Subject: Inspection drone for our docks

Hello,

We run unattended inspection rounds at solar parks, substations and quarries. We need a quadcopter with a stabilised camera head that lives in our dock, plus a hand controller for crews who fly it on site. We expect to take 20,000 sets a year.

The dock's pad is 800 mm square, under a lid 260 mm above it. The aircraft must stay inside that space however its blades have stopped. The pad charges without contacts, at up to 25.2 V and 12 A. The receiving coil is 56 mm across and may lie no more than 15 mm above the pad, anywhere under the body. Crews must also be able to change the battery by hand, without tools.

It should hover for 0.78 hours on one charge, and carry a 240 g accessory on its back, fed through a USB-C plug. It flies in rain, so the aircraft must meet IP55. It must find its own way around obstacles and land at night.

The head carries wide, medium and long cameras, a 640 x 512 thermal camera, an 1,800 m rangefinder and an infrared lamp, all looking the same way. We need views from straight down to 30 degrees above the horizon, and 50 degrees to either side, with the picture level while the aircraft leans up to 35 degrees. The head needs protection in transport.

The controller needs a screen of at least 6 inches. Aircraft, controller and head protection together may weigh 3.4 kg, as one person carries them.

We aim for a manufacturing cost below 1,900 euros a set. Processes and suppliers are your choice.

Regards,
Head of Field Operations

The designer's answer:

**Lift and endurance inside an 800 mm pad**

1. **Thrust.** I estimate the aircraft at 1.99 kg, or 2.23 kg with the accessory. Hover then takes 2.23 x 9.81 / 4 = 5.5 N a rotor. I size each rotor for 10.3 N, 1.9 times that, for climbing and gusts.

2. **Four 330 mm propellers.** Without the accessory, hover takes about 0.08 N m at 3,900 rpm, so 4 x 0.08 x 408 = 131 W at the shafts, and I budget 212 W in all. Six 8.27 Ah cells at 22.1 V hold 183 Wh. Hovering for 0.78 h takes 0.78 x 212 = 165 Wh, and the other 18 Wh are a reserve of 5 minutes on which the aircraft lands itself. Cells 30 mm shorter would hold 150 Wh and, though lighter, be empty after about 0.77 h. Propellers of 280 mm would need 330/280 times the shaft power, 23 W more, and 183/235 = 0.78 h would leave nothing to land on. The motors stand 383 mm apart in front, 343 mm behind and 342 mm along each side, so neighbouring discs clear by 12 mm or more.

3. **Raised motors on fixed arms.** The discs overlap the body in plan, so the arms rise and put the motor seats 178 mm above the pad. Level arms would have to hold the discs clear of the hull, with the motors about 10 mm further out in front and 15 mm behind, and the blades would turn level with the accessory. Folding arms would add four hinges, and the pad takes the full span anyway.

4. **Direct-drive motors.** Full thrust takes 0.17 N m at 5,660 rpm. The motor gives 0.12 N m continuously and 0.25 N m at peak, so full thrust is for seconds. With the accessory, the most loaded rotors, in front, hover at an estimated 54% of full thrust, or 0.09 N m. Each shaft runs in two flanged 4 x 9 x 4 bearings; the lower one's flange takes the thrust.

5. **Rocking hubs.** Each hub rocks 6.3 degrees either way on a 2 mm pin, so unequal lift of the two blades does not bend the shaft. The blades swing on 4 mm shoulder screws and are opened by their own spin.

**From the motors into one stiff core**

6. **An inner frame as datum.** A glass-filled nylon frame forms the battery tunnel, the arm seats and the main board posts. The 1.5 mm PC-ABS shells stay out of the rotors' load path, which keeps them light; the middle one carries the gimbal and the belly the feet. Load-bearing shells would pass rotor loads through the sealed seams. The accessory, too, is held by the frame, as the thin deck has no threads or clips for it: four grooved studs stand on the deck, 56 mm apart across and 82 mm along, and long screws clamp them through it to the frame's posts. A 10 g jolt on 240 g gives 24 N; sideways and 30 mm above the deck, it pulls on each screw of one side with 24 x 30 / (56 x 2) = 6.4 N. Over 5 mm of 2 mm thread in the post, that is 0.2 MPa, where the nylon bears tens. Studs and screws are set in sealant.

7. **Hollow moulded arms.** The rear arm is the worse case: its outer screw pair holds 10.3 x 153.5 / 19 = 83 N, or 42 N a screw, in M2.5 inserts. Carbon tubes would be stiff, but need bonded fittings at both ends. The cost aim rules them out. The hollow carries motor leads, lamp wires and antenna coax.

**A low belly, and a head in front of it**

8. **Gimbal under an overhanging nose.** A 68 mm high head under the belly would lift the coil far beyond 15 mm. In front of the belly, the head leaves the coil 12.5 mm above the pad and looks down freely.

9. **Three driven axes without slip rings.** A 35 degree lean adds to the view asked for: the tilt must reach 125 degrees down and 65 up. I give it 140 and 113, roll 52 each way and pan 65 each way. Stops end each motion, so wires can run through the 3.5 mm shaft bores. Slip rings would buy endless turning that nobody asked for.

10. **One gimbal motor, three times.** Pan needs 0.005 N m, tilt 0.004 and roll 0.002. The motor gives 0.0095 continuously and 0.022 at peak. Sharing it serves the cost aim.

11. **Soft suspension.** Four hollow silicone balls carry the gimbal. I estimate its bounce at 26 Hz, against 65 Hz from the rotors in hover. The front pair has thicker walls, as it carries more.

**Cooling in the rain**

12. **A separate air duct.** The 6 W processor needs a fan, but the boards must stay dry. The heat sink therefore forms the roof of a duct that breathes through slots in the belly. The shell seams around it close on foam squeezed from 1 to 0.6 mm, and the bay breathes through two membranes.

13. **A sliding battery.** The pack enters from the tail and is held by two latches; about 20 N on each frees it. Its cap runs on for 30 mm behind them, round the ends of the cells, so the latches stay short and stiff. Its contacts sit above the middle, so an upside-down pack cannot connect.

**Finding the way, and the crew's controller**

14. **Sensors.** Two nose cameras and two in each flank watch for obstacles. A range sensor and a lamp face down, and the satellite antenna stands in a tower on the deck.

15. **Controller.** It has a 6.8 inch screen and uses the aircraft's heat sink and blower again, which saves a tool.

**Making, at 20,000 sets a year**

- Shells, pod caps, battery case, duct, controller shells: injection moulded, with draft and even walls.
- Frame, arms, blades: moulded in glass-filled nylon. The arms need a straight, tapered core, and are drilled in a jig that sets the motor square to the root.
- Hubs, yoke, fork, head cases, optical bench, heat sinks: die-cast aluminium, then drilled, with the motor seats in yoke and fork bored.
- Motor bases, bell caps, stator carriers, accessory studs: turned, with the fits that must be concentric cut in one chucking.
- Motor shafts: cold-headed, then ground.
- Yoke cover, fork cover and damper plate: blanked aluminium.
- Flat seals: die-cut foam. Dampers and boot: moulded silicone.
- Bought: motor windings and magnets, bearings, cells, cameras, rangefinder, antennas, screen, sticks, blowers and screws.

**Assembly and service**

1. Build the motors, fit them to the arms, thread the leads and close the pods.
2. Fit boards, cooler and duct to the frame; lower it into the middle shell and screw it down.
3. Screw on the arms and connect their leads.
4. Build the gimbal from the optical bench outward and hang it on its dampers.
5. Close the top and screw on the accessory studs, then close the belly.
6. Fit propellers, battery and the clip-on transport cover.

Propellers come off at the hub pin. The belly comes off with four screws, which exposes the duct and core board.

**Check against the brief**

- Pad and lid: met. The rotors span 713 x 672 mm, and a fully rocked blade stays below 230 mm. This leaves 43 mm a side for landing off centre, an accuracy still to be tested.
- Coil height: met, 12.5 mm.
- Charging at 25.2 V and 12 A: the charger board is planned for it; to be tested.
- Battery change without tools: met.
- Hover of 0.78 h: met by calculation without the accessory, with 18 Wh kept for landing; to be tested. With it, the shafts take 24 W more, and 183/236 = 0.78 h uses up the reserve: missed, if the buyer wants 0.78 h with it too. I have to ask; the pack would then need longer cells.
- Accessory of 240 g: lift and the studs' hold met by calculation, and power comes from a USB-C socket under the deck. The accessory's base must be made to fit the four studs, with a hole for each and spring wires that snap into the grooves and hold 6.4 N at each. Its plug needs a collar that seals the 14 x 8 mm opening, as the port's cover is then off.
- IP55: to be tested. The gimbal's joints rely on narrow gaps and are the weakest point.
- Obstacle avoidance and night landing: sensors and lamp fitted; to be tested.
- Cameras, rangefinder and lamp: met, all on one bench; the rangefinder's 1,800 m are to be tested through its window.
- Views at 35 degrees of lean: partly missed. The axes reach them all, but when the aircraft leans fully forward, or fully to the side they look to, the nose blocks the medium and long cameras as they look 30 degrees up. I ask the buyer whether it may lean less while these two look up; if not, the head must reach further out from under the nose, which takes a stronger pan motor and a longer transport cover, and loads the front rotors more.
- Head protection: a 1.3 mm cover encloses the head; whether it withstands a drop is to be tested.
- Screen: met, 6.8 inches.
- Mass: not yet sure. An estimated 3,165 g leaves 235 g, only 7%; to be confirmed by weighing.
- Cost: not costed; suppliers' prices have to be summed against the 1,900 euros before release. Moulded arms, repeated motors and the shared heat sink serve it.

A risk I don't accept: at 10 A each, the four motor drives would together draw 40 A for seconds through a 30 A fuse; if it blows, the aircraft falls. The drives therefore cap their joint current at 25 A. With 2 A for the boards, this stays below the fuse's rating, and it leaves room for full thrust at 4 x 0.17 x 593 / 22.1 = 18 A plus losses; control in gusts has to be tested with it, also on a low battery.

Weak spots still open: the roots of many shell bosses are sharp and may crack in a hard landing; they need radii of about 0.4 mm before the moulds are cut. The head passes the yoke closely, which leaves little room for casting error; their gap has to be worked out with the castings' tolerances.

Not yet in the model that follows:
- The head's reach: the moulds of nose and transport cover and the yoke's die wait for the buyer's answer.
- Longer cells: the battery cap's mould waits for the buyer's answer on hovering with the accessory.
- The radii at the roots of the shell bosses.

design.py (build123d, millimetres) builds the pieces and their assembly, and ends with product, the parts list, where each made piece names the folder of its shop programs. Its other words: bodies: what moves as one, the first standing still; joins: how the copies of a body hold; joints: a tree, each at 0 in the pose drawn; stops: copies that meet at the end of a range; order: each copy with the way it comes from, and how far; show: about six seconds of the product at work; beside: lies by the product; bends: pressed aside as the other moves; limbs: a latch, tab or flap that bends as part of its piece; yearly: how many are made in a year; spec: the ratings, loads, sizes and flows of such a product; drives: what moves each axis; tools: tool points with their payload; balances: it walks, flies, swims or balances; harnesses: wires and cables with their ends, holds and runs, cut to length. Part 1 of 5:

FILE: design.py
"""Dock quadcopter with a three-axis camera gimbal, its transport cover and its hand controller."""

import math
from functools import cache

from build123d import *


# ---- Airframe: nose toward -y, origin on the floor midway between the motor pairs
WALL = 1.5
SHOULDER_Z = 99  # seam of top and middle shell
BELLY_Z = 25  # seam of middle and belly shell
WAIST_Z = 58
DECK_Z = 116.5
KEEL_Z = 11
SOLE_Z = 3
POD_TOP_Z = 178  # motor seats
POD_SEAM_Z = 168
POD_R, POD_TOP_R, POD_DEPTH = 17.5, 16, 11
TOWER_Y, TOWER_TOP_Z, TOWER_FOOT_Z, TOWER_R, TOWER_TOP_R = 43, 143, 117.5, 21, 19.2

# Each arm: its motor, the x of its seam, the slope of its plan and of its widest line, where its stub stands,
# and the form of its upper and lower half (place of the crest along the chord, fullness ahead and behind).
ARMS = {
    "front": dict(motor=(191.5, -170.8), seam=68, sweep=-0.65, rise=0.61, stub=113.5, upper=(0.42, 0.85, 0.55), lower=(0.55, 0.5, 0.75)),
    "rear": dict(motor=(171.5, 170.8), seam=52, sweep=0.85, rise=0.635, stub=113.5, upper=(0.55, 0.7, 0.6), lower=(0.45, 0.7, 0.6)),
}
# Rows along an arm: x, half the chord, height above and depth below the widest line.
ARM_ROWS = {
    "front": [(68, 19, 12.5, 12.4), (78, 17.5, 9, 11.1), (98, 16.3, 8, 11.1), (128, 14.9, 7.1, 11.5), (158, 13.4, 6.2, 12), (178, 12.4, 5.6, 12.2), (188, 12.6, 5, 12)],
    "rear": [(52, 24.5, 13.5, 12.4), (62, 22.3, 10.2, 10.3), (81, 20.3, 9.2, 10.5), (110, 17.7, 8.5, 11.1), (139, 15, 7.7, 11.7), (159, 13, 7.2, 12), (169, 13, 4, 12)],
}
ARM_BORES = {"front": [(40, 14, 6.8, 8.7), (190, 9.9, 3, 8.6)], "rear": [(24, 20.2, 8.6, 8.4), (172, 9.8, 4.1, 8.7)]}
POD_HEEL = 25  # how far the pod's cap runs back under the arm
ARM_NUB = (75, -101, 92.8)  # the round pad under each front arm
GATE_LAND = (2.6, 1.1)  # the flat on a front pod where the gate is cut off
# Rows of the arm roots that flare into the fuselage: leading point, trailing point, z of the crest or keel.
ROOT_ROWS = {
    ("front", 1): [(58, -104, 58, -63, 110), (49, -101, 48, -53, 110.5), (44, -104, 43.5, -42, 112), (39, -110, 40, -26, 112.5), (30, -112, 30, -18, 112.5)],
    ("front", -1): [(58, -104, 58, -63, 79.5), (49, -101, 48, -53, 72), (44, -103.5, 43.5, -42, 66), (40, -107, 40, -26, 62), (37.5, -105, 37, -16, 62)],
    ("rear", 1): [(47, 39, 46, 90, 110.5), (43.5, 30, 38, 90, 109.5), (40.5, 18, 30, 89, 109.5), (34, 10, 20, 86, 109.5)],
    ("rear", -1): [(47, 39, 46, 90, 82), (43.5, 30, 38, 90, 76), (39.5, 16, 28, 89, 68)],
}

# Control rings of the sculpted shells; each runs from the nose round the +x side to the tail.
RIM = [(0, -148), (14, -148), (20, -147.5), (21, -140), (29, -145), (41, -142), (44, -128), (43.4, -105), (43, -60), (43, 0), (43, 55), (42.6, 91), (29, 95), (0, 95)]
HIP = [(0, -68), (10, -68), (19, -70), (27, -76), (32, -85), (38, -85), (42, -83), (43.5, -74), (45.5, -45), (46.5, 0), (45, 55), (42.6, 94), (29, 97), (0, 97)]
DECK_NET = [
    [(x, y, SHOULDER_Z) for x, y in RIM],
    [(0, -147.7, 102), (14, -147.7, 102), (19.7, -147, 102), (20.8, -139.5, 102), (29, -144.3, 102), (40.5, -141.3, 102), (43.6, -128, 104), (43, -105, 106), (42.6, -60, 107), (42.6, 0, 105), (42.6, 55, 106), (42.1, 90.5, 102), (29, 94.5, 102), (0, 94.5, 102)],
    [(0, -139, 108), (12, -139, 108), (17, -138.5, 108), (21, -135, 107.5), (28, -135, 108), (36, -133, 108.5), (39.5, -124, 110), (39, -104, 111), (38, -60, 113), (36, 0, 111.5), (36, 52, 111), (33, 76, 106), (25, 87, 106), (0, 88, 106.5)],
    [(0, -120, 111), (8, -120, 111), (13, -120, 111), (18, -119, 111), (23, -118, 111), (27, -115, 111.5), (29, -109, 112.3), (29, -96, 114), (28, -60, 115.8), (28, 0, 115.6), (28, 48, 115), (24, 64, 113), (15, 70, 113), (0, 71, 113)],
    [(x, y, DECK_Z) for x, y in [(0, -92), (4, -92), (8, -92), (11, -91.5), (14, -90), (16.5, -87), (17.5, -83), (18, -76), (18, -55), (18, 0), (18, 42), (15, 54), (9, 58), (0, 59)]],
]
HULL_NET = [
    [(x, y, BELLY_Z) for x, y in HIP],
    [(0, -67.6, 36), (10, -67.6, 36), (19.4, -69.4, 36), (28.6, -74.8, 36), (33.4, -82.8, 36), (38, -83, 36), (41.7, -81.6, 36), (43.2, -74, 36), (45.2, -45, 36), (46.2, 0, 36), (44.7, 55, 36), (42.4, 93.7, 36), (29, 96.7, 36), (0, 96.7, 36)],
    [(0, -66, 47), (10, -66, 47), (20, -68.5, 47), (29.8, -74.2, 47), (34.5, -81, 47), (37.5, -81, 47), (40, -79.5, 47), (41, -72, 47), (41.8, -45, 47), (42.4, 0, 47), (41.6, 55, 47), (41.1, 90, 47), (29, 93.5, 47), (0, 93.5, 47)],
    [(0, -65, 58), (10, -65, 58), (20.5, -67.5, 58), (30.4, -73.6, 58), (34.8, -80, 58), (37.2, -80, 58), (39.5, -78.6, 58), (40.4, -71, 58), (41, -45, 58), (41.5, 0, 58), (40.8, 55, 58), (40.6, 89, 58), (29, 92.5, 58), (0, 92.5, 58)],
    [(0, -66, 74), (10, -66, 74), (20, -69, 73), (29, -76, 72), (34, -85, 70), (37.5, -85.5, 69), (40, -83.5, 69), (41, -74, 69), (41.7, -47, 69), (42.1, 0, 69), (41.6, 55, 69), (41.1, 89.7, 69), (29, 93.3, 69), (0, 93.3, 69)],
    [(0, -70, 92.8), (9, -70, 92.8), (18, -73, 92.6), (26, -82, 89), (32, -94, 85), (38, -97, 82), (41, -94, 80), (41.8, -82, 78), (42.1, -50, 78), (42.4, 0, 78), (42, 55, 78), (41.6, 90.1, 78), (29, 93.9, 78), (0, 93.9, 78)],
    [(0, -105, 93.3), (10, -105, 93.3), (18, -106, 93.3), (23, -108, 92), (29, -112, 87), (38, -113, 86.5), (42, -110, 86), (42.5, -94, 85), (42.5, -55, 85), (42.6, 0, 85), (42.4, 55, 85), (42, 90.4, 85), (29, 94.3, 85), (0, 94.3, 85)],
    [(0, -140, 94), (12, -140, 94), (17, -139, 94), (21, -134, 92.5), (28, -138, 88), (38, -136, 88), (42.6, -125, 89), (43, -102, 90), (42.7, -58, 90), (42.8, 0, 90), (42.6, 55, 90), (42.2, 90.6, 90), (29, 94.6, 90), (0, 94.6, 90)],
    [(0, -147.5, 95), (14, -147.5, 95), (19.6, -147, 95), (20.9, -139.5, 95), (29, -144.4, 93.5), (40.6, -141.4, 93.5), (43.7, -128, 94), (43.3, -105, 95), (42.9, -60, 95), (42.9, 0, 95), (42.85, 55, 95), (42.45, 90.85, 95), (29, 94.85, 95), (0, 94.85, 95)],
    [(x, y, SHOULDER_Z) for x, y in RIM],
]
BELLY_NET = [
    [(x, y, KEEL_Z) for x, y in [(0, -58), (8, -58), (15, -59), (22, -62), (28, -66), (31, -67), (33, -65), (34, -60), (35, -40), (35, 0), (33, 50), (28, 72), (18, 76), (0, 76)]],
    [(0, -66, 11.5), (10, -66, 11.5), (19, -68, 11.5), (27, -72, 11.5), (32, -78, 12), (36, -78, 12), (39, -76, 12), (40, -70, 12), (42, -44, 11.5), (43, 0, 11.5), (41, 54, 11.5), (38.6, 88, 12), (27, 91, 12), (0, 91, 12)],
    [(0, -67.7, 19), (10, -67.7, 19), (19.1, -69.7, 19), (27.2, -75.6, 19), (32.2, -84, 19), (37.8, -84, 19), (41.4, -82.2, 19), (43, -74, 19), (45, -45, 19), (46, 0, 19), (44.5, 55, 19), (42.1, 93.3, 19), (29, 96.3, 19), (0, 96.3, 19)],
    [(x, y, BELLY_Z) for x, y in HIP],
]
# Feet: centre and size of the sole, then of their top inside the belly.
FEET = [((36.8, -67, 9, 19), (33.3, -60.7, 18.8, 33.4)), ((30, 72, 9, 15), (29, 64, 25, 44))]
FEET_CORNERS = [(4.2, 7, 7, 12), (7, 7, 7, 7)]

# ---- Gimbal axes
PAN_Y, TILT_Y, TILT_Z = -120, -132, 46  # the pan axis stands over the weight that it turns

# Transport cover: rings from the front face back to the rim, each from the top round the +x side to the bottom.
COVER_WALL = 1.3
COVER_CREASE_Z, COVER_CREASE_R = 82.5, 0.6  # where brow and cup meet; rounded on both sides of the wall
BROW_NET = [
    [(x, -150.4, z) for x, z in [(0, 101), (8, 101), (13, 101), (16, 100.5), (18, 99), (18.5, 95), (18, 91), (15, 89), (0, 89)]],
    [(0, -150.2, 104), (12, -150.2, 104), (18, -149.8, 103.6), (21, -148.6, 102.6), (23, -147.6, 101), (23.5, -147.4, 96), (23, -147.4, 90), (18, -149.6, 86), (0, -150.2, 85)],
    [(0, -146, 108), (14, -146, 108), (22, -144, 108), (31, -145.5, 108.6), (40, -146, 106), (42, -146.5, 98), (39, -146, 88.5), (27, -147, 84), (0, -148.5, 80)],
    [(0, -134, 112), (16, -134, 112), (24, -134, 111.3), (34, -134, 114), (45.5, -134, 110), (47.4, -134, 98), (45, -134, 85), (30, -134, 82), (0, -134, 77.5)],
    [(x, -118, z) for x, z in [(0, 113.6), (16, 113.6), (24, 113.2), (34, 115), (46, 110.6), (47.9, 98), (45.5, 84), (30, 81), (0, 76.5)]],
]
CUP_NET = [
    [(x, -165.5, z) for x, z in [(0, 61), (10, 61), (19, 60.5), (23, 56), (23.5, 46), (23.5, 36), (21, 30), (12, 29.5), (0, 29.5)]],
    [(0, -164.5, 74), (13, -164.5, 74), (24, -164.5, 73), (30, -165, 62), (30.5, -165.3, 46), (30.5, -165, 28), (26.5, -164, 18), (14, -164, 17), (0, -164, 17)],
    [(0, -158, 81), (14, -158, 81), (25, -158, 78), (32.2, -159, 65), (32.2, -159, 46), (32.4, -159, 26), (28.6, -157, 11.5), (15, -157, 11), (0, -157, 11)],
    [(0, -146, 85.5), (14, -146, 85.5), (25.5, -146, 80.5), (33.4, -146, 66), (32.6, -146, 46), (33.2, -146, 25.5), (29.4, -146, 9.8), (15, -146, 9.6), (0, -146, 9.6)],
    [(x, -124, z) for x, z in [(0, 87.5), (14, 87.5), (26.5, 82.2), (34.4, 66.2), (33.4, 46), (34.2, 25.3), (30.4, 8.7), (15, 8.5), (0, 8.5)]],
]

# ---- Propellers, 330 across: blade rows are radius, leading edge y and z, trailing edge y and z, thickness.
BLADE_PIVOT, TEETER_Z = 11, 203.5
BLADE_ROWS = [(14, 3.6, -1, -3.6, -1.2, 2.4), (19, 4.5, -0.6, -5, -2, 2.6), (25, 8, 1, -11, -6, 2.6), (32, 11, 2.4, -19, -11, 2.4), (45, 12, 3.2, -19, -10, 2.2), (70, 11.5, 4, -16.5, -5.6, 1.9),
              (100, 10, 5, -13.5, -1.2, 1.6), (128, 8.5, 6.4, -11, 2.4, 1.35), (145, 6, 6, -10.5, 3, 1.2), (157, -1, 2, -12, 0.2, 1.1), (164.4, -10, -2, -14, -2.6, 1)]

# ---- Hand controller: its face is z = 0
RC_PLACE = Pos(-9, -439, 68.1) * Rot(0, 0, 8.4) * Rot(17, 0, 0)
RC_WALL, RC_SEAM_Z, RC_BACK_Z = 2, -20, -40
RC_RIM = [(0, -69), (60, -69), (100, -69), (116, -68), (125, -52), (128, -20), (131, 14), (126, 34), (106, 40), (97, 48), (96, 70), (88, 78), (60, 76), (0, 76)]
RC_FACE_NET = [
    [(x, y, RC_SEAM_Z) for x, y in RC_RIM],
    [(0, -68.5, -11), (60, -68.5, -11), (100, -68.5, -11), (115.6, -67.5, -11), (124.5, -52, -11), (127.5, -20, -10), (130.5, 14, -9), (125.6, 33.6, -9), (105.8, 39.5, -9), (96.5, 47.7, -9), (95.5, 69.8, -8), (87.8, 77.5, -8), (60, 75.5, -8), (0, 75.5, -8)],
    [(0, -62, -5), (60, -62, -5), (98, -62, -5), (112, -61, -5), (120, -48, -4), (124, -20, -3), (129, 13, -1), (124, 31.5, -1), (104, 36.5, -1), (94, 45, -1), (93, 68, -1), (86, 74, -0.6), (60, 72, -0.6), (0, 72, -0.6)],
    [(x, y, 0) for x, y in [(0, -50), (60, -50), (94, -51), (105, -51), (113, -41), (120, -18), (126, 12), (121, 29), (102, 33), (90, 41), (90, 66), (84, 69), (60, 67.5), (0, 67.5)]],
]

RC_BACK_NET = [
    [(x, y, RC_BACK_Z) for x, y in [(0, -50), (40, -50), (62, -50), (70, -48), (73, -38), (73, -18), (73, 6), (74, 22), (75, 34), (76, 44), (76, 58), (72, 66), (50, 66), (0, 66)]],
    [(0, -55, -39.8), (50, -55, -39.8), (80, -56, -39), (83, -50, -40), (84, -40, -40), (84, -18, -40), (84, 6, -40), (84, 22, -40), (84, 33, -39.8), (83, 44, -39.8), (82, 61, -39.8), (77, 69, -39.8), (53, 68.5, -39.8), (0, 68.5, -39.8)],
    [(0, -60, -39), (56, -60, -37), (90, -60, -40), (95, -55, -56), (95, -44, -58), (95, -18, -60), (96, 8, -60), (96, 23, -52), (93, 34, -39.5), (89, 45, -39), (88, 64, -39), (82, 72, -39), (56, 71, -39), (0, 71, -39)],
    [(0, -66, -35), (59, -66, -33), (96, -65, -37), (111, -62, -55), (121, -50, -58), (124, -20, -60), (127, 12, -60), (122, 30, -52), (103, 37.5, -38), (95, 47, -37), (94, 68.5, -37), (86.5, 76, -37), (59, 74.5, -37), (0, 74.5, -37)],
    [(0, -68.6, -28), (60, -68.6, -28), (99.6, -68.5, -29), (115, -66.9, -32), (123.9, -51.6, -32), (126.9, -20, -32), (129.9, 13.6, -32), (125, 33.1, -31), (105.7, 39.6, -29), (96.6, 47.8, -29), (95.6, 69.8, -29), (87.8, 77.6, -29), (60, 75.6, -29), (0, 75.6, -29)],
    [(x, y, RC_SEAM_Z) for x, y in RC_RIM],
]

# ---- Fastening
PILOT_D, CLEAR_D, HEAD_D, BOSS_D = 1.6, 2.3, 4.3, 4.4  # for 2 mm thread-forming screws
BOND_GAP = 0.02  # a side, for retaining compound
INSERT_HOLES = {2.5: 3.5, 4: 5}  # by thread; an insert's knurls stand 0.2 a side beyond its hole and are melted in
SEAL_T, SEAL_GAP = 1, 0.6  # closed-cell shell seals, free and squeezed; they take 0.12 N a millimetre
DECK_SCREWS = [(28, -81), (28, 1), (-28, 1), (-28, -81)]
DECK_SCREW_Z, DECK_POST_Z = 111.5, 110
STUD_H = 8  # the accessory's studs stand in the wells of these four screws
BELLY_SCREWS = [(20, -47), (11, 73), (-11, 73), (-20, -47)]
BELLY_SCREW_Z, BELLY_POST_Z = 22.5, 24
WAIST_SCREWS = [(35, -38), (35, 28), (-35, 28), (-35, -38)]
WAIST_LUG = 2
TONGUE_Z, TONGUE_T, SPIGOT, SPIGOT_AFT = 101.5, 3.5, 10, 0.4  # arm roots
# Each arm's spigot runs on as a channel, open below. Rows: x, half its chord, z of its walls' lower edge
TONGUE_ROWS = {"front": [(21, 13.4, 98), (46, 15.1, 91), (58, 15.9, 93.2)], "rear": [(14, 18.8, 99), (36, 20.8, 93), (42, 21.4, 93)]}
TONGUE_ROOM = {"front": 11.7, "rear": 17}  # half the chord between the walls
ARM_SCREWS_X, ARM_SCREW_SPREAD, ARM_SEAT_D = {"front": (53, 25.5), "rear": (37, 18)}, {"front": 7.2, "rear": 12}, 6.6
BOW_Y, BOW_KEEL_Z, BOW_KNEE_X, STRINGER_X, WIRE_SILL_Z = -61.5, 72, 13, 28.5, 94.5  # the frame's deep webs under the front arms
CHIN_SCREWS = [(50, -98, 96.5), (18.5, -82, 91.5)]  # up into the top shell; x, y and z of the seat
ROOT_SCREW_Z, BAY_SCREW = 83, (18.4, -70.3, 83)  # into the inner frame: under the front arm seats, and in the gimbal's bay
TAIL_SCREWS, TAIL_SCREW_Z = [(16, 76), (-16, 76)], 106.5
SEAM_W, SEAM_DEPTH, BAY_LINE_X = 0.6, 0.3, 13  # panel lines
DECK_PANEL = (36, 61, 4, 0, -29.5)  # width, length, corner and middle
STUB_TOP_Z, STUB_SLOPE = {"front": 152, "rear": 159.5}, 0.59
STUB_SEAT = {"front": (-122, 134.9), "rear": (123.4, 147)}  # y and z of the stub's seat
TOWER_SCREW_R, TOWER_GROOVE = 16.3, 1.2
PORT_Y, BEACON_Y, BEACON_Z, PORT_BOARD_Z, PORT_SCREW_X = -82, 74, 113.5, 104.5, 9.5
PORT_PLINTH = 0.5
LENS_D = 10

# ---- Flanks and nose
FLANK_EYES, FLANK_EYE_Z, FLANK_EYE_D = [(45.2, -25.5), (44.8, 38.5)], 32, 10.5
NOSE_EYE_D, NOSE_EYE_TILT, EYE_DEPTH = 13.4, 41, 8
NOSE_EYE = (30.5, -135.6, 105.4)
EYE_OPENING_D, EYE_COLLAR_TILT, EYE_SILL_Z = 14.8, 26, 100.3
HATCH_Y, HATCH_Z, HATCH_L, HATCH_H, HATCH_SEAT_X, HATCH_FACE_X, HATCH_SCREW = -11, 46.5, 72, 15, 45.4, 50, 30
HATCH_LAND_X, HATCH_LAND_W = HATCH_SEAT_X - SEAL_GAP, 1.8  # the flat rim that the hatch's seal lies on
HATCH_COVE = [(-0.14, 0.35), (0.05, 0.1), (0.35, 0)]  # its inside corner: inset from the wall and rise from the floor
VENT_X, VENT_Y, VENT_Z, VENT_L, VENT_H = 41.8, 11, 88.5, 22, 9
BRACKET_Y, BRACKET_Z, BRACKET_SCREW_X = -139.5, 99.5, 6

# ---- Battery and inner frame
PACK_W, PACK_H, PACK_Z, PACK_WALL, PACK_TAPER = 57, 51.6, 64, 1.4, 1.25
PACK_FRONT, PACK_REAR, PACK_END, TUNNEL_END = -46, 93, 106, -48  # the pack goes 1 past its catches, against the plug's seal
PACK_TAIL = 136  # behind the plate that carries the latches, the cap runs on round the cells
CELL_T, CELL_W, CELL_L = 6.7, 51, 165  # the stack has 14% of its height to swell in
CELLS, CELL_TAB_X, CELL_TAB_W = 6, 19, 7
CELL_PAD_T, CELL_PAD_L, CELL_STOP_T, END_PAD_T, BOARD_T = 5, 115, 5, 3, 1.6
BMS_Y, BMS_RIBS = PACK_FRONT + 6.5, [(x, z) for x in (12.5, -12.5) for z in (22.3, -22.3)]  # the battery board, and the ribs that it bears on
CELL_FRONT, KEY_LEAD_X = BMS_Y + BOARD_T + CELL_STOP_T, 20.5
CELL_LEVELS = [(k - (CELLS - 1) / 2) * CELL_T for k in range(CELLS)]
BATTERY_BLADES = [3.5 * (k - 2.5) for k in range(6)]
LATCH_X, LATCH_T, LATCH_H, LATCH_BARB, LATCH_Y = 32.6, 1.4, 14, 1.3, 83.5
LATCH_TIP_H = 11.6  # each latch tapers 3 degrees a side toward its barb
LATCH_SWING = 4.2  # 20 N on each latch lifts its barb 1.45, out of a catch 1.05 deep
FRAME_FRONT, FRAME_REAR, FRAME_PARTING, ROOF_Z, FLOOR_Z = -50.3, 79.5, 89, 91.4, 36.6
DOOR_W, DOOR_H, DOOR_FLANGE, DOOR_SEAL_T = 75, 60, 2.2, 5  # the flanges that close the tunnel to the middle shell
SLEEVE_H = PACK_H + 4.4  # over the sleeve that lines the door
DRAFT = 0.01  # a side, for each millimetre of a deep rib
SHUT_OFF = 0.06  # the same, for the sides of a notch, where a mould's halves shut on each other
COVE_R, RIB_ROOT_R = WALL / 2, 0.4  # inside corners of the mouldings
HULL_GATE, HULL_GATE_D = (0, 90), 3.4  # posts that take the gates, clear of the seals
HATCH_GATE, HATCH_GATE_D = (HATCH_Y - 26, HATCH_Z), 1.6
DECK_GATE_R, DECK_GATE_D = 15.6, 3  # the gate on the tower's seat; a hole in the receiver's board clears it
ESC_Y, ESC_Z, ESC_W, ESC_L = -12, 95, 49, 68
ESC_HOLES = [(20.5, -30), (20.5, 30), (-20.5, 30), (-20.5, -30)]
CORE_Y, CORE_Z, CORE_W, CORE_L = 13, 33.5, 58, 108
CORE_HOLES = [(17, -42), (17, 42), (-17, 42), (-17, -42)]
SOC_Y, SOC_T = 8, 1.8
PAD_T, PAD_GAP = 1.5, 1.1  # thermal pads, free and squeezed
SOC_H = SOC_T + PAD_GAP
SINK_W, SINK_L, SINK_T, FIN_H = 40, 92, 1.6, 8
SINK_Z = CORE_Z - BOARD_T - 4.2
BLOWER_Y, BLOWER_HOLES = -23, [(12, -12), (-12, -12)]
IMU_Y, IMU_Z = 66, 95
COIL_Y, CHARGER_Y, CHARGER_Z, RANGER_Y, LANDING_Y = 14, -45, 16.5, 50, 63
CHARGER_HOLES = [(29, 12.5), (-29, 12.5), (-12, -12.5)]
# The cooling air passes the dry bay in a duct of its own; ports are width, length, corner and middle.
DUCT_FRONT, DUCT_REAR, DUCT_Z, DUCT_WALL = -26.8, 52.8, 16.6, 1.1
AIR_INLET, AIR_OUTLET, PORT_RIM = (30, 11.4, 2, 0, -20.8), (10.4, 11.4, 2, 14.4, 46.8), 1.5

# ---- Rotor motors: z = 0 on the pod
MOTOR_D, MOTOR_H, MOTOR_BASE_H = 31.5, 20, 3.5
MOTOR_PCD, POD_SCREW_V, MOTOR_LEAD_U, POD_PLATE = 19, 10.2, -10.5, 2.4  # four M2.5 on a 19 circle
STATOR_D, STATOR_H, STATOR_Z, STATOR_BORE = 26, 11, 5.2, 12
RING_ID, TUBE_TOP, PILOT_H, MOTOR_BEARING_D = 29.7, 16.7, 1.5, 8.99  # a light press for the 9 mm bearings
HUB_BAR_Z, HUB_TOP_Z, HUB_FOOT_Z, HUB_SLOT, BLADE_ROOT_T, BLADE_EYE_R = 0.7, 4, -4, 5.05, 2.8, 5.2
TEETER_BORE, TEETER_PIN_L = 1.99, 11.2  # the 2 mm pin is tight in the shaft
BUSH_BORE, BUSH_D, BUSH_L, BUSH_PRESS = 2.1, 3.5, 3, 0.04  # the hub rocks on two plain polymer bushes, whose bores close as they are pressed in
MOTOR_GROOVE, BASE_GROOVES, BELL_GROOVES = (0.25, 0.5), (0.9, 2), (17.6, 18.5)  # depth and width; z of each
TEETER, BLADE_LEAD, BLADE_LAG = 6.3, 111, 78.8  # a blade folds forward to the hub and back to the bell
ROTORS = {
    "front left": ("front", 1, -1, 27, 0.5, (4, -4)),
    "rear left": ("rear", 1, 1, -31, -2.5, (-4, 4)),
    "front right": ("front", -1, 1, 30, -1.5, (-1, 1)),
    "rear right": ("rear", -1, -1, -32, 1.5, (-2, 2)),
}

# ---- Gimbal motors: z = 0 on the driven link
CUP_D, CUP_ID, CUP_H, CUP_FLOOR, CUP_SCREW_R = 22.4, 21.2, 6.4, 1.2, 6.8
SEAT_D, RING_D, RING_FROM, RING_TO = 23, 25.6, 3.5, 8.4
CARRIER_BACK, CARRIER_SCREW_R, CARRIER_LEAD_R, GIMBAL_BEARING_D = 9, 8.6, 8.4, 7.99
SHAFT_HEAD_D, SHAFT_BORE, SHAFT_END, CAP_END, CAP_HOLE_Z = 8, 3.5, 11.2, 15.2, 12.2
SHAFT_SEAT_DEPTH = 2.1  # the drilled point of a shaft's seat ends in the wires' duct, whose far wall keeps the rain out
PAN_FACE_Z, ROLL_FACE_Y, TILT_FACE_X = 93.3, -86, 25
PAN_RANGE, ROLL_RANGE, TILT_RANGE = [-65, 65], [-52, 52], [-140, 113]
PAN_STOP_D, PAN_STOP_L, PAN_STOP_HOLE, PAN_STOP_REACH = 2, 8, 2.1, 18  # two dowels in the chin meet the yoke's flanks this far behind the pan axis
STOP_R, STOP_HALF = 12.55, 11.7  # where the stop pegs stand, and their angle from the lug when they meet it
YOKE_HALF, FORK_HALF, YOKE_COVER_T = 6.5, 7, 0.46
# The yoke's nose is bevelled below, where the corners of the rolled and raised head pass
YOKE_SIDE = [(PAN_Y - 8.5, 89.2, 0.8), (PAN_Y + 3, 87, 6), (-102.5, 87, 6), (-82.2, 68, 6), (-82.2, 55, 0.5), (-70.9, 55, 0.5), (-71.2, 67.5, 9), (-99.6, 92.6, 6), (PAN_Y - 8.5, 92.6, 1)]
YOKE_DUCT = [(PAN_Y - 3, 89.4, 0.8), (PAN_Y + 3, 88.2, 6), (-102, 88.2, 6), (-76.4, 65, 6), (-76.4, 53, 0.5), (-72.1, 53, 0.5), (-72.4, 67, 8), (-100, 91.3, 6), (PAN_Y - 3, 91.3, 0.8)]
FORK_PLAN = [(31.3, -104, 8), (31.3, -123, 0.5), (39.8, -123, 0.5), (39.4, -101, 12), (24, -86.3, 12)]
FORK_FRONT_Y = -92.6
PLATE_T, DAMPER_Z, FILM_T = 1.52, 96, 0.25
DAMPERS = [(15.6, -11), (14, 25), (-14, 25), (-15.6, -11)]
DAMPER_HOLE, DAMPER_BALL_D, DAMPER_WALL = 5.6, 7.6, 0.55
FRONT_DAMPER_WALL = 1.2  # the front pair carries most of the gimbal and is stiffer, so that it hangs level
CHIN_HOLE_D, CHIN_COLLAR_D, CHIN_COLLAR_H = 26, 28, 2
BOOT_D, BOOT_NECK_D, BOOT_WALL, BOOT_BEAD_H, BOOT_H = 29.6, 24.2, 0.5, 1.2, PAN_FACE_Z + RING_TO - DAMPER_Z - 0.1
BOOT_GRIP, CLAMP_GRIP, CLAMP_T = 0.15, 0.07, 0.2  # seat and clamp ring squeeze each bead by a quarter
NUT_Z, NUT_D, ENCODER_D = 9.6, 6.6, 7.8  # an M5 x 0.5 ring nut holds each driven shaft and preloads its bearings

# ---- Camera head: outlines seen from the front, about the tilt axis; depths run forward from it
HEAD_WALL, HEAD_BACK, HEAD_SEAM, HEAD_FACE, BEZEL_H = 1.3, -24, 12, 26, 1.5
HEAD_OUTLINE = [(22.5, -31.5, 5), (31, -16.8, 2.4), (24.7, -11.6, 2), (24.7, 11.6, 2), (31, 16.8, 2.4), (20.5, 32.5, 5), (4.5, 32.5, 2), (0.5, 36.4, 2.4), (-7.5, 36.4, 4), (-21.5, 30.5, 8), (-31, 16.8, 2.4), (-24.7, 11.6, 2), (-24.7, -11.6, 2), (-31, -16.8, 2.4), (-22.5, -31.5, 5)]
HEAD_END = [(20.5, -27, 5), (25.2, -17, 2.4), (23.9, -11.6, 2), (23.9, 11.6, 2), (26, 16.5, 2.4), (19, 28.6, 5), (4.5, 28.6, 2), (0.5, 29.8, 2.4), (-7.5, 30.3, 4), (-19.5, 28.6, 8), (-25.5, 16.5, 2.4), (-23.9, 11.6, 2), (-23.9, -11.6, 2), (-25.2, -17, 2.4), (-20.5, -27, 5)]
HEAD_SCREWS = [(26.2, 17), (26.2, -17), (-26.2, -17), (-26.2, 17)]
CAMERA_BOARD_DEPTH, CAMERA_HOLES = -12, [(1, 24.5), (-8, -24.5), (13, -23.5)]
BENCH_DEPTH, BENCH_T, BENCH_POST_D, BENCH_SCREWS = -8.5, 3, 4.6, [(-16.5, 5), (15, 4.5), (2.5, -23.6)]
IMAGE_CHIP, IMAGE_CHIP_W, IMAGE_CHIP_T = (0.5, 14), 9, 0.9
# Optical units: centre, width, height and lens diameter
OPTICS = {"tele": (-11.5, 17.5, 16, 16, 14), "medium": (12, 18.5, 13, 13, 9), "ranger": (-15.5, -11, 10, 23, 7.5), "wide": (-0.5, -5, 10, 10, 7), "thermal": (13.2, -11, 15, 15, 11), "lamp": (-0.5, -16, 8, 8, 5)}
WINDOWS = {
    "medium": [(4, 12, 2), (22.6, 12, 2), (22.6, 19, 3), (18, 25.6, 3), (4, 25.6, 2)],
    "ranger": [(-10.5, -23, 2.5), (-10.5, 1.5, 2.5), (-20.6, 1.5, 2.5), (-20.6, -19, 3), (-18, -23, 2)],
    "main": [(18.5, -20.5, 2), (21.4, -17, 2), (21.4, 0.5, 2.5), (-5.5, 0.5, 2.5), (-5.5, -20.5, 2.5)],
}
TELE_WINDOW_D, GLASS_T = 18, 0.7

# ---- Hand controller
SCREEN_W, SCREEN_H, SCREEN_T, SCREEN_Y = 170, 96, 4.8, 14.5
STICK_X, STICK_Y, STICK_PIVOT_Z = 108, 11, -9
RC_KEYS, RC_BUTTONS = [(96, -10), (96, -19), (96, -28)], [(96.5, -43), (112.5, -21)]
RC_LAMPS = [(x, -38) for x in (-12.5, -6, -2, 2, 6)]  # status and charge
RC_BOARD_Z = -9.6
RC_BOARD_HOLES = [(106, -33), (70, -42), (80, 66), (-80, 66), (-70, -42), (-106, -33)]
RC_SCREWS = [(side * x, y) for side in (1, -1) for x, y in ((64, -52), (113.5, -54), (93, 42), (64, 67))]
RC_LIP_H, RC_LIP_PLAY = 1.3, 0.08  # the back's lip in the face's rebate
RC_PANEL_X, RC_GRIP_SEAMS, RC_BEZEL, RC_BEZEL_H, RC_GRILLE_Y = 76, (-42, 16), 2.5, 2, -66.9
RC_PORT_SEAT = Pos(0, -67.6, RC_SEAM_Z + 3.5) * Rot(90, 0, 0)
FIVE_WAY = [(RC_BUTTONS[1][0] + x, RC_BUTTONS[1][1] + y) for x, y in ((4.7, 0), (0, 4.7), (-4.7, 0), (0, -4.7))]
DIAL_AT, DIAL_TURN, DIAL_D, DIAL_T, DIAL_CASE = (110.6, 34, -26), 27.5, 15, 4, (19, 11)  # thumb wheels on the shoulders
RC_STRAP_X, RC_STRAP_Z, RC_VENT_W, RC_VENT_H, RC_PORT_W = 105, -15, 150, 6.5, 38
USB_C_MOUTH = (8.34, 2.56)  # USB Type-C receptacle
RC_HANDLE_X, RC_HANDLE_Y, RC_HANDLE_Z = 45, 56, -87.7
HANDLE_SCREWS = [(x, y) for x in (RC_HANDLE_X, -RC_HANDLE_X) for y in (6.5, -6.5)]
STICK_EARS, STICK_EAR_Z = [(12.5, -13.8), (-12.5, -13.8), (0, 18.6)], -6
AERIAL_SCREW_Y = -18.5  # from the hinge
AERIAL_X, AERIAL_Y, AERIAL_Z, AERIAL_L, AERIAL_ANGLES = 81, 85, -24, 90, (55, 64)


# ======================================================================== Shaping helpers
ON_FLOOR = (Align.CENTER, Align.CENTER, Align.MIN)


def smooth(rows, count, eased=False):
    """count rows along the cubic B-spline that has the given rows of numbers as its control points; eased: closer at the ends."""
    degree = min(3, len(rows) - 1)
    spans = len(rows) - degree
    knots = [0] * degree + list(range(spans + 1)) + [spans] * degree
    out = []
    for step in range(count):
        t = spans * (math.sin(math.pi / 2 * step / (count - 1)) ** 2 if eased else step / (count - 1))
        first = min(int(t), spans - 1)
        near = [list(row) for row in rows[first:first + degree + 1]]
        for level in range(1, degree + 1):
            for j in range(degree, level - 1, -1):
                share = (t - knots[j + first]) / (knots[j + first + 1 + degree - level] - knots[j + first])
                near[j] = [a + (b - a) * share for a, b in zip(near[j - 1], near[j])]
        out.append(near[degree])
    return out


def net_rings(net, wall=0.0, axis=(0, 0, 1), eased=False):
    """A net's rings, mirrored and refined, and set in by wall. The first and the last stay flat."""
    axis, rings = Vector(axis), []
    for row in smooth([[v for point in ring for v in point] for ring in net], 2 * len(net) + 1, eased):
        half = [Vector(*row[k:k + 3]) for k in range(0, len(row), 3)]
        ring = [half[-1], *(Vector(-p.X, p.Y, p.Z) for p in half[-2:0:-1]), *half[:-1]]
        rings.append([q for a, b, c in zip(ring[-1:] + ring, ring, ring[1:] + ring) for q in ((a + b) / 2, (a + b * 6 + c) / 8)])
    if not wall:
        return rings
    inner = []
    for i, ring in enumerate(rings):
        below, above = rings[max(i - 1, 0)], rings[min(i + 1, len(rings) - 1)]
        inner.append([p - ((ring[(j + 1) % len(ring)] - p).normalized() + (p - ring[j - 1]).normalized()).cross(above[j] - below[j]).normalized() * wall for j, p in enumerate(ring)])
    for i in (0, -1):
        lift = sum((q - p).dot(axis) for p, q in zip(rings[i], inner[i])) / len(rings[i])
        level = rings[i][0].dot(axis) + (math.copysign(wall, lift) if abs(lift) > wall / 2 else 0)
        inner[i] = [q + axis * (level - q.dot(axis)) for q in inner[i]]
    return inner


def loop(poles):
    """A smooth closed outline with these control points."""
    return Wire([Edge.make_bspline(poles, range(len(poles) + 1), 3, periodic=True)])


def skin(net, wall=0.0, axis=(0, 0, 1), eased=False):
    """The solid lofted through a net; with wall, the room inside it."""
    return Solid.make_loft([loop(ring) for ring in net_rings(net, wall, axis, eased)])


def arch(lead, trail, height, form):
    """Half a wing section from lead to trail; it leans in by 2 degrees at both, as draft."""
    crest, ahead, behind = form
    lead, trail, up = Vector(lead), Vector(trail), Vector(0, 0, height)
    chord = trail - lead
    lean = chord.normalized() * abs(height) * 0.035
    before, after = crest * ahead, (1 - crest) * behind
    knot = before / (before + after)
    poles = [lead, lead + (up + lean) * ahead, lead + chord * (crest - before) + up, lead + chord * (crest + after) + up, trail + (up - lean) * behind, trail]
    return Edge.make_bspline(poles, [0] * 4 + [knot] * 2 + [1] * 4, 3)


def rounded(corners, inset=0.0, z=0.0):
    """An anticlockwise outline through corners (x, y, radius), set in by inset."""
    points, arcs = [Vector(x, y, z) for x, y, _ in corners], []
    for k, (_, _, radius) in enumerate(corners):
        into, out = (points[k] - points[k - 1]).normalized(), (points[(k + 1) % len(points)] - points[k]).normalized()
        turn = math.atan2(into.cross(out).Z, into.dot(out))
        inward = Vector(0, 0, 1).cross(into + out).normalized()
        tip = points[k] + inward * inset / math.cos(turn / 2)
        radius = max(radius - math.copysign(1, turn) * inset, 0.3)
        reach = radius * abs(math.tan(turn / 2))
        arcs.append((tip - into * reach, tip + inward * math.copysign(radius / math.cos(turn / 2) - radius, turn), tip + out * reach))
    return Wire([edge for k, arc in enumerate(arcs) for edge in (Edge.make_line(arcs[k - 1][2], arc[0]), Edge.make_three_point_arc(*arc))])


def oblong(width, length, radius, x=0, y=0):
    return [(x + sx * width / 2, y + sy * length / 2, radius) for sx, sy in ((1, -1), (1, 1), (-1, 1), (-1, -1))]


def both_sides(half):
    """The +x half of an outline or pattern, and its mirror image."""
    return [*half, *((-x, *rest) for x, *rest in reversed(half))]


def drafted(corners, *levels, on=Plane.XY):
    """A drafted or chamfered extrusion of an outline; each level is (height, inset)."""
    if len(levels) == 2 and levels[0][1] == levels[1][1]:
        return on.location * Solid.extrude(Face(rounded(corners, levels[0][1], levels[0][0])), (0, 0, levels[1][0] - levels[0][0]))
    return on.location * Solid.make_loft([rounded(corners, inset, z) for z, inset in levels], ruled=True)


def coved(room, way, radius=COVE_R):
    """A pocket whose floor, at the end that way points to, meets its walls in a radius."""
    return room.fillet(radius, room.faces().sort_by(Axis((0, 0, 0), way))[-1].edges())


def notch_taper(corners, floor, mouth, play=0.0):
    """A notch in a moulding's rim, or what fills it: it widens from its floor to its mouth."""
    return drafted(corners, (floor, -play), (mouth, -play - SHUT_OFF * abs(mouth - floor)))


def peg(x, y, z0, z1, d, draft=0.0, on=Plane.XY):
    """A round boss or core pin from z0 to z1; it is d across at z1 and grows toward z0 by its draft."""
    base = Plane((x, y, z0), z_dir=(0, 0, z1 - z0))
    height = abs(z1 - z0)
    shape = Solid.make_cone(d / 2 + height * math.tan(math.radians(draft)), d / 2, height, base) if draft else Solid.make_cylinder(d / 2, height, base)
    return on.location * shape


def brick(x0, x1, y0, y1, z0, z1):
    return Solid.make_box(abs(x1 - x0), abs(y1 - y0), abs(z1 - z0), Plane((min(x0, x1), min(y0, y1), min(z0, z1))))


def spun(*profile):
    """The solid of revolution about Z with this profile of (radius, z)."""
    return Solid.revolve(Face(Wire.make_polygon([(r, 0, z) for r, z in profile])), 360, Axis.Z)


def clipped(shapes, body):
    """Ribs and bosses, cut back to what lies inside a body."""
    return body.intersect(Compound(list(shapes))).solids()


def pair(*shapes):
    """The shapes and their mirror images across the centre plane."""
    return [*shapes, *(shape.mirror(Plane.YZ) for shape in shapes)]


# ======================================================================== Outer bodies
def arm_axis(which, x):
    """The middle of an arm's widest line at x."""
    arm = ARMS[which]
    return Vector(x, arm["motor"][1] + arm["sweep"] * (x - arm["motor"][0]), SHOULDER_Z + arm["rise"] * (x - arm["seam"]))


def arm_section(which, x, half, above, below, level_off=False):
    """An arm's section at x. With level_off, its widest line runs level into the pod's seam."""
    middle = arm_axis(which, x)
    over = middle.Z - (POD_SEAM_Z - 0.4)
    drop = math.log1p(math.exp(over)) if level_off else 0
    lead, trail = (middle + Vector(0, side * half, -drop) for side in (-1, 1))
    return Wire([arch(lead, trail, above + drop, ARMS[which]["upper"]), arch(lead, trail, drop - below, ARMS[which]["lower"])])


@cache
def arm_body(which):
    return Solid.make_loft([arm_section(which, *row, level_off=True) for row in smooth(ARM_ROWS[which], 25)]).fuse(pod_body(which))


def arm_bore(which):
    """The straight, tapered hollow of an arm, which ends inside the pod."""
    bore = Solid.make_loft([arm_section(which, *row) for row in ARM_BORES[which]], ruled=True)
    return bore.cut(pod_frame(which).location * brick(-10, 60, -40, 40, 100, 220))


def arm_frame(which):
    """x along the arm's hollow, z square to it and upward: the axes of its mould."""
    root, tip = (arm_axis(which, x) + Vector(0, 0, (above - below) / 2) for x, _, above, below in ARM_BORES[which])
    return Plane(root, x_dir=tip - root, z_dir=(tip - root).cross(pod_frame(which).y_dir))


def under_arm_seam(which):
    """All that lies under an arm's widest line and under its pod's seam."""
    arm = ARMS[which]
    knee = arm["seam"] + (POD_SEAM_Z - SHOULDER_Z) / arm["rise"]
    profile = [(0, 0), (300, 0), (300, POD_SEAM_Z + 0.2), (knee, POD_SEAM_Z + 0.2), (0, arm_axis(which, 0).Z + 0.2)]
    return Solid.extrude(Face(Wire.make_polygon([(x, -300, z) for x, z in profile])), (0, 600, 0))


def pod_cap_zone(which):
    heel = Face(Wire.make_polygon([(-POD_HEEL - 1, -40, 130), (40, -40, 130), (40, -40, 180), (-POD_HEEL + 1, -40, 180)]))
    return under_arm_seam(which) & pod_frame(which).location * Solid.extrude(heel, (0, 80, 0))


@cache
def arm_root(which, side, wall=0.0):
    """The upper (side 1) or lower half of the flare between fuselage and arm; with wall, its room."""
    x, half, above, below = ARM_ROWS[which][0]
    y, form = arm_axis(which, x).Y, ARMS[which]["upper" if side > 0 else "lower"]
    rows = smooth([(x, y - half, x, y + half, SHOULDER_Z + (above if side > 0 else -below)), *ROOT_ROWS[which, side]], 11)
    base = SHOULDER_Z - side * (0.8 if wall else 0.4)
    tracks = [[Vector(row[k], row[k + 1], base) for row in rows] for k in (0, 2)]
    sections = []
    for i, row in enumerate(rows):
        a, b = max(i - 1, 0), min(i + 1, len(rows) - 1)
        ends, ways = [track[i] for track in tracks], [track[b] - track[a] for track in tracks]
        onward = Vector(0, 0, 1).cross(ends[1] - ends[0]).normalized()
        moves = [way.normalized().cross(Vector(0, 0, hand)) * wall for way, hand in zip(ways, (1, -1))]
        if wall and i == 0:
            moves = [move - way * ((move.dot(onward) + 1) / way.dot(onward)) for move, way in zip(moves, ways)]
        at_crest = lambda two: (two[0] * (1 - form[0]) + two[1] * form[0]).dot(onward)
        slope = (rows[b][4] - rows[a][4]) / at_crest(ways)
        lead, trail = (end + move for end, move in zip(ends, moves))
        height = row[4] - base - side * wall * math.hypot(1, slope) + slope * at_crest(moves)
        sections.append(Wire([arch(lead, trail, height, form), Edge.make_line(trail, lead)]))
    return Solid.make_loft(sections)


@cache
def deck_body(wall=0.0):
    return skin(DECK_NET, wall)


@cache
def hull_body(wall=0.0):
    return skin(HULL_NET, wall)


@cache
def belly_body(wall=0.0):
    return skin(BELLY_NET, wall)


def arm_roots(side, wall=0.0):
    return pair(*(arm_root(which, side, wall) for which in ARMS))


def root_seal_rooms():
    return pair(*(brick(arm["seam"] - SEAL_GAP, 90, arm_axis(which, arm["seam"]).Y - 32, arm_axis(which, arm["seam"]).Y + 32, 60, 130) for which, arm in ARMS.items()))


def feet(wall=0.0):
    tops = [[(x, y, r) for (x, y, _), r in zip(oblong(*top[2:], 0, *top[:2]), radii)] for (_, top), radii in zip(FEET, FEET_CORNERS)]
    return pair(*(Solid.make_loft([rounded(oblong(*sole[2:], 3, *sole[:2]), 0.8 * wall, SOLE_Z + wall), rounded(top, 1.1 * wall, 20 + wall / 3)]) for (sole, _), top in zip(FEET, tops)))


def pod_body(which, wall=0.0):
    """The motor pod: a cone above its seam and a bowl below."""
    r, floor = POD_R - wall, POD_SEAM_Z - POD_DEPTH + wall
    bowl = Edge.make_bezier((r, 0, POD_SEAM_Z), (r - 0.2, 0, floor + 3.5), (r - 5, 0, floor + 0.3), (6.5, 0, floor))
    rest = Wire.make_polygon([(6.5, 0, floor), (0, 0, floor), (0, 0, POD_TOP_Z), (POD_TOP_R - wall, 0, POD_TOP_Z), (r, 0, POD_SEAM_Z)], close=False)
    return pod_frame(which).location * Rot(0, 0, 180) * Solid.revolve(Face(Wire([bowl, *rest.edges()])), 360, Axis.Z)


def pod_frame(which):
    """On the floor under the motor, x outward along the arm."""
    return Plane((*ARMS[which]["motor"], 0), x_dir=(1, ARMS[which]["sweep"], 0), z_dir=(0, 0, 1))


def blade_rows():
    return smooth(BLADE_ROWS, 33)


def blade_poles(r, lead_y, lead_z, trail_y, trail_z, thick, way):
    """Control points of a foil's back (way 1), middle line (0) or face (-1)."""
    lead, trail = Vector(r - BLADE_PIVOT, lead_y, lead_z), Vector(r - BLADE_PIVOT, trail_y, trail_z)
    camber = 0.06 * max((trail - lead).length - 8, 0)
    return [lead + (trail - lead) * s + Vector(0, 0, camber * bow + way * (0.4 + (thick - 0.8) * full)) for s, bow, full in ((0, 0, 0), (0.08, 0.8, 0.8), (0.55, 1.2, 0.5), (1, 0, 0))]


def blade_section(*row):
    """A cambered foil with a small land at each edge."""
    back, face = blade_poles(*row, 1), blade_poles(*row, -1)
    return Wire([Edge.make_bezier(*back), Edge.make_line(back[-1], face[-1]), Edge.make_bezier(*face[::-1]), Edge.make_line(face[0], back[0])])

# ======================================================================== Fuselage
def rim_x(net_ring, y):
    """Half the width of a seam at y, along the flank."""
    return min((row for row in smooth(net_ring[5:], 400)), key=lambda row: abs(row[1] - y))[0]


def seam_tabs(rim, seam_z, way, places, body):
    """Ribs on a shell's wall that reach past the seam and locate the next shell"""
    spots = [(rim_x(rim, y) - WALL, y) for y in places]
    tips = [drafted(oblong(2.2, 1.5, 0.6, x - 1.5, y), (seam_z - way * 1.5, 0), (seam_z + way * 2.8, 0.1)) for x, y in spots]
    ribs = [drafted(oblong(3.3, 1.6, 0.4, x - 1.15, y), (seam_z - way * 12, -0.2), (seam_z - way * 0.3, 0)) for x, y in spots]
    return pair(*tips, *clipped(ribs, body))


def nose_eye(side):
    """A nose camera's place: z along its line of sight, origin on its bezel."""
    return Pos(side * NOSE_EYE[0], *NOSE_EYE[1:]) * Rot(NOSE_EYE_TILT, 0, 0)


def tower_screws():
    return [(TOWER_SCREW_R * math.cos(math.radians(a)), TOWER_SCREW_R * math.sin(math.radians(a))) for a in (90, 210, 330)]


def deck_pads():
    """Raised seats on the deck: tower, beacon, port and screws."""
    groove = [(TOWER_R - inward, TOWER_FOOT_Z - depth) for inward, depth in ((-0.2, 0), (-0.2, TOWER_GROOVE), (1.7, TOWER_GROOVE), (1.7, 0))]  # for a 1.5 mm O-ring
    tower = Pos(0, TOWER_Y, 0) * Rot(0, 0, -70) * spun((0, 109), (27, 109), (TOWER_R + 0.9, TOWER_FOOT_Z), *groove, (0, TOWER_FOOT_Z))
    plinth = drafted(oblong(16, 23, 7, 0, PORT_Y), (DECK_Z - 1, -1), (DECK_Z + PORT_PLINTH, 0.4))
    return [tower, plinth, peg(0, BEACON_Y, 104, BEACON_Z, 14, 14), *(peg(x, y, 111, DECK_Z - 0.2, 7.4, 20) for x, y in DECK_SCREWS)]


def deck_hollows():
    """The rooms under the tower's and the beacon's seat."""
    return [peg(0, TOWER_Y, 104, TOWER_FOOT_Z - 2, 40, 20), peg(0, BEACON_Y, 100, BEACON_Z - WALL, 12.3, 3)]


def nose_eye_shaft(side, d, below):
    """The upright room over a circle that is tilted like a nose camera's bezel."""
    return Solid.extrude(Pos(0, 0, -below) * nose_eye(side) * Face(Wire.make_circle(d / 2)), (0, 0, 20)) & brick(-50, 50, -150, -100, EYE_SILL_Z, 114)

def nose_eye_openings():
    return [nose_eye_shaft(side, EYE_OPENING_D, 6) for side in (1, -1)]


def make_eye_collar():
    """Seals a nose camera in the top shell; drawn on the centre plane."""
    top = Plane(Pos(0, NOSE_EYE[1], NOSE_EYE[2] - 0.4) * Rot(EYE_COLLAR_TILT, 0, 0))
    with BuildPart() as collar:
        add(nose_eye_shaft(0, EYE_OPENING_D + 0.3, 6))
        split(bisect_by=top, keep=Keep.BOTTOM)
        add([nose_eye_shaft(0, NOSE_EYE_D - 0.2, 0.3), nose_eye(0) * spun((0, -7), (3.3, -7), (3.3, -3.8), (NOSE_EYE_D / 2 - 0.15, -0.2), (0, -0.2))], mode=Mode.SUBTRACT)
    return collar.part


def deck_seats():
    """x, y and z of each screw that goes down through the top shell."""
    return [*((x, y, DECK_SCREW_Z) for x, y in DECK_SCREWS), *((x, y, TAIL_SCREW_Z) for x, y in TAIL_SCREWS)]


@cache
def top_skin():
    with BuildPart() as shell:
        add([deck_body(), *arm_roots(1)])
        add(deck_pads())
        add([deck_body(WALL), *arm_roots(1, WALL)], mode=Mode.SUBTRACT)
        split(bisect_by=Plane.XY.offset(SHOULDER_Z + SEAL_GAP / 2), keep=Keep.TOP)
        add(root_seal_rooms(), mode=Mode.SUBTRACT)
    return shell.part


def make_top_shell():
    with BuildPart() as shell:
        add(top_skin())
        add(deck_hollows(), mode=Mode.SUBTRACT)
        add([peg(x, y, 114.6, DECK_POST_Z, 6.6, 1) for x, y in DECK_SCREWS])
        add(clipped([peg(x, y, DECK_Z, TAIL_SCREW_Z - WALL, 6.6, 1) for x, y in TAIL_SCREWS], deck_body(WALL / 2)))
        for (x, y, z), body in zip(CHIN_SCREWS, (arm_root("front", 1, WALL / 2), deck_body(WALL / 2))):
            boss = peg(x, y, DECK_Z, z + WALL, BOSS_D - 0.2, 0.6)  # it stands on the middle shell, and so sets the seals' squeeze
            add(pair(*clipped([boss], body.fuse(peg(x, y, z, SHOULDER_Z + 1, BOSS_D + 0.2)))))
            add(pair(peg(x, y, z, z + 8.4, PILOT_D - 0.1, 0.5)), mode=Mode.SUBTRACT)
        add([peg(x, PORT_Y, DECK_Z - 0.8, PORT_BOARD_Z + 1, BOSS_D, 1) for x in (PORT_SCREW_X, -PORT_SCREW_X)])
        add(seam_tabs(RIM, SHOULDER_Z + SEAL_GAP / 2, -1, (-18, -4), deck_body(WALL / 2)))
        add([peg(x, y, 120, z, HEAD_D, 1) for x, y, z in deck_seats()], mode=Mode.SUBTRACT)
        add([peg(x, y, z - 3, z, CLEAR_D) for x, y, z in deck_seats()], mode=Mode.SUBTRACT)
        add([peg(x, PORT_Y, PORT_BOARD_Z, DECK_Z - 1.4, PILOT_D, 0.5) for x in (PORT_SCREW_X, -PORT_SCREW_X)], mode=Mode.SUBTRACT)
        add(nose_eye_openings(), mode=Mode.SUBTRACT)
        width, length, corner, *middle = DECK_PANEL
        with BuildSketch(Plane.XY.offset(DECK_Z - SEAM_DEPTH)):  # the accessory panel's seam and its four dimples
            with Locations(tuple(middle)):
                RectangleRounded(width, length, corner)
                RectangleRounded(width - 2 * SEAM_W, length - 2 * SEAM_W, corner - SEAM_W, mode=Mode.SUBTRACT)
                with GridLocations(width - 2 * corner, length - 2 * corner, 2, 2):
                    Circle(1)
        extrude(amount=1, mode=Mode.SUBTRACT)
        with BuildSketch(Plane.XY.offset(110)):
            with Locations((0, PORT_Y)):
                SlotOverall(14, 8, rotation=90)  # clears a USB-C plug's overmould
            with Locations((0, BEACON_Y)):
                Circle(LENS_D / 2 + 0.05)
            with Locations((0, TOWER_Y)):
                Circle(13.6)
                with Locations(*tower_screws()):
                    Circle(CLEAR_D / 2)
        extrude(amount=10, mode=Mode.SUBTRACT)
    return shell.part


def shoulder_seal(nearest):
    """The strip of seal under the stretch of the top shell's rim that lies nearest a point"""
    rim = [face for face in top_skin().faces().filter_by(Plane.XY) if abs(face.center().Z - SHOULDER_Z - SEAL_GAP / 2) < 0.01]
    with BuildPart() as seal:
        extrude(Pos(0, 0, (SEAL_T - SEAL_GAP) / 2 - SHOULDER_Z) * min(rim, key=lambda face: face.distance_to(nearest)), amount=SEAL_T, dir=(0, 0, -1))
    return seal.part


def make_nose_seal():
    return shoulder_seal((0, -150, SHOULDER_Z))


def make_flank_seal():
    return shoulder_seal((44, 0, SHOULDER_Z))


def make_tail_seal():
    return shoulder_seal((0, 96, SHOULDER_Z))


def gasket(outer, inner, thickness=SEAL_T):
    with BuildPart() as seal:
        extrude(Face(outer, [inner]), amount=thickness, dir=(0, 0, 1))
    return seal.part


def rim_seal(outline, width):
    return gasket(rounded(outline), rounded(outline, width))


def make_belly_seal():
    outer, inner = (loop([(p.X, p.Y, 0) for p in net_rings(HULL_NET, inset)[0]]) for inset in (0.05, WALL))
    return gasket(outer, inner)


def root_seal(which):
    """Keeps the rain that runs down an arm out of the fuselage"""
    seam, *sizes = ARM_ROWS[which][0]
    outer, inner = (root_seal_place(which, 1).inverse() * Pos(-(SEAL_GAP + SEAL_T) / 2, 0, 0) * arm_section(which, seam, *(size - inset for size in sizes)) for inset in (0.1, WALL))
    return gasket(outer, inner)


def root_seal_place(which, side):
    x, y, z = arm_axis(which, ARMS[which]["seam"])
    return Pos(side * (x - SEAL_GAP / 2) - SEAL_T / 2, y, z) * Plane.YZ.location


def make_front_root_seal():
    return root_seal("front")


def make_rear_root_seal():
    return root_seal("rear")


def pack_outline(grow=0.0):
    return oblong(PACK_W + 2 * grow, PACK_H + 2 * grow, 3.6 + grow, 0, PACK_Z)


def hatch_outline():
    return oblong(HATCH_L, HATCH_H, 4, HATCH_Y, HATCH_Z)


def hatch_screws():
    return [(HATCH_Y + HATCH_SCREW - 2, HATCH_Z), (HATCH_Y - HATCH_SCREW + 12, HATCH_Z)]


def flank_openings(side):
    """Camera holes and vent of one flank, and on the -x flank the modem's hatch."""
    openings = [peg(y, FLANK_EYE_Z, side * 40, side * 52, FLANK_EYE_D + 0.1, on=Plane.YZ) for _, y in FLANK_EYES]
    openings.append(drafted(oblong(VENT_L, VENT_H, 2, VENT_Y, VENT_Z), (side * 39, 0), (side * 50, -0.2), on=Plane.YZ))
    if side < 0:
        openings.append(drafted(oblong(37, 10.4, 2, HATCH_Y + 5, HATCH_Z), (-36, 0), (-HATCH_SEAT_X, -0.15), on=Plane.YZ))
        openings += [peg(y, z, -HATCH_SEAT_X, -40.4, PILOT_D, 0.5, on=Plane.YZ) for y, z in hatch_screws()]
    return openings


def cheek_intakes():
    """Closed behind: the duct draws its air through the belly"""
    return pair(drafted(oblong(4.2, 10, 1, 36.8, 33), (80.2, 0), (90, -0.2), on=Plane.XZ))


def bay_recesses():
    """The seats of the four screws in the gimbal's bay."""
    (x, y, z), (chin_x, chin_y, chin_z) = BAY_SCREW, CHIN_SCREWS[1]
    notch = drafted(oblong(HEAD_D, 5, 0.4, chin_x, chin_z - 2.5), (-chin_y - HEAD_D / 2, 0), (12 - chin_y, 0), on=Plane.XZ)
    return pair(peg(x, z, 8 - y, -y, HEAD_D, 1, on=Plane.XZ), peg(x, z, 1 - y, -y - WALL, CLEAR_D, on=Plane.XZ), notch)


def battery_door():
    return [drafted(pack_outline(0.5), (-83, 0), (-102, -0.4), on=Plane.XZ), drafted(oblong(2 * LATCH_X + 0.4, LATCH_H + 1.5, 0.6, 0, PACK_Z), (1.5 - LATCH_Y, 0), (-101, -0.2), on=Plane.XZ)]


def door_sleeve():
    """Lines the door from the tail to a flange, whose edge is the battery's catch"""
    def drafted_from_waist(half, low, high, corner):
        return both_sides([(half - DRAFT * (WAIST_Z - low), low, corner), (half, WAIST_Z, 0.4), (half - DRAFT * (high - WAIST_Z), high, corner)])

    sizes = [(PACK_W / 2 + 2.4, SLEEVE_H / 2, 5), (LATCH_X + 1.9, LATCH_H / 2 + 2.4, 1), (DOOR_W / 2 + 6, DOOR_H / 2, 2)]
    *tubes, flange = (drafted(drafted_from_waist(half, PACK_Z - up, PACK_Z + up, corner), (1 - LATCH_Y, 0), (-100, 0), on=Plane.XZ) for half, up, corner in sizes)
    catch = LATCH_Y - DRAFT * (PACK_Z - WAIST_Z)
    sleeve = (tubes[0].fuse(tubes[1]) & cross_wall(catch, 110, WAIST_Z)).fuse(flange & cross_wall(catch, catch + DOOR_FLANGE, WAIST_Z)).solid()
    return sleeve.fillet(COVE_R, sleeve_roots(sleeve, catch + DOOR_FLANGE / 2, catch + DOOR_FLANGE))
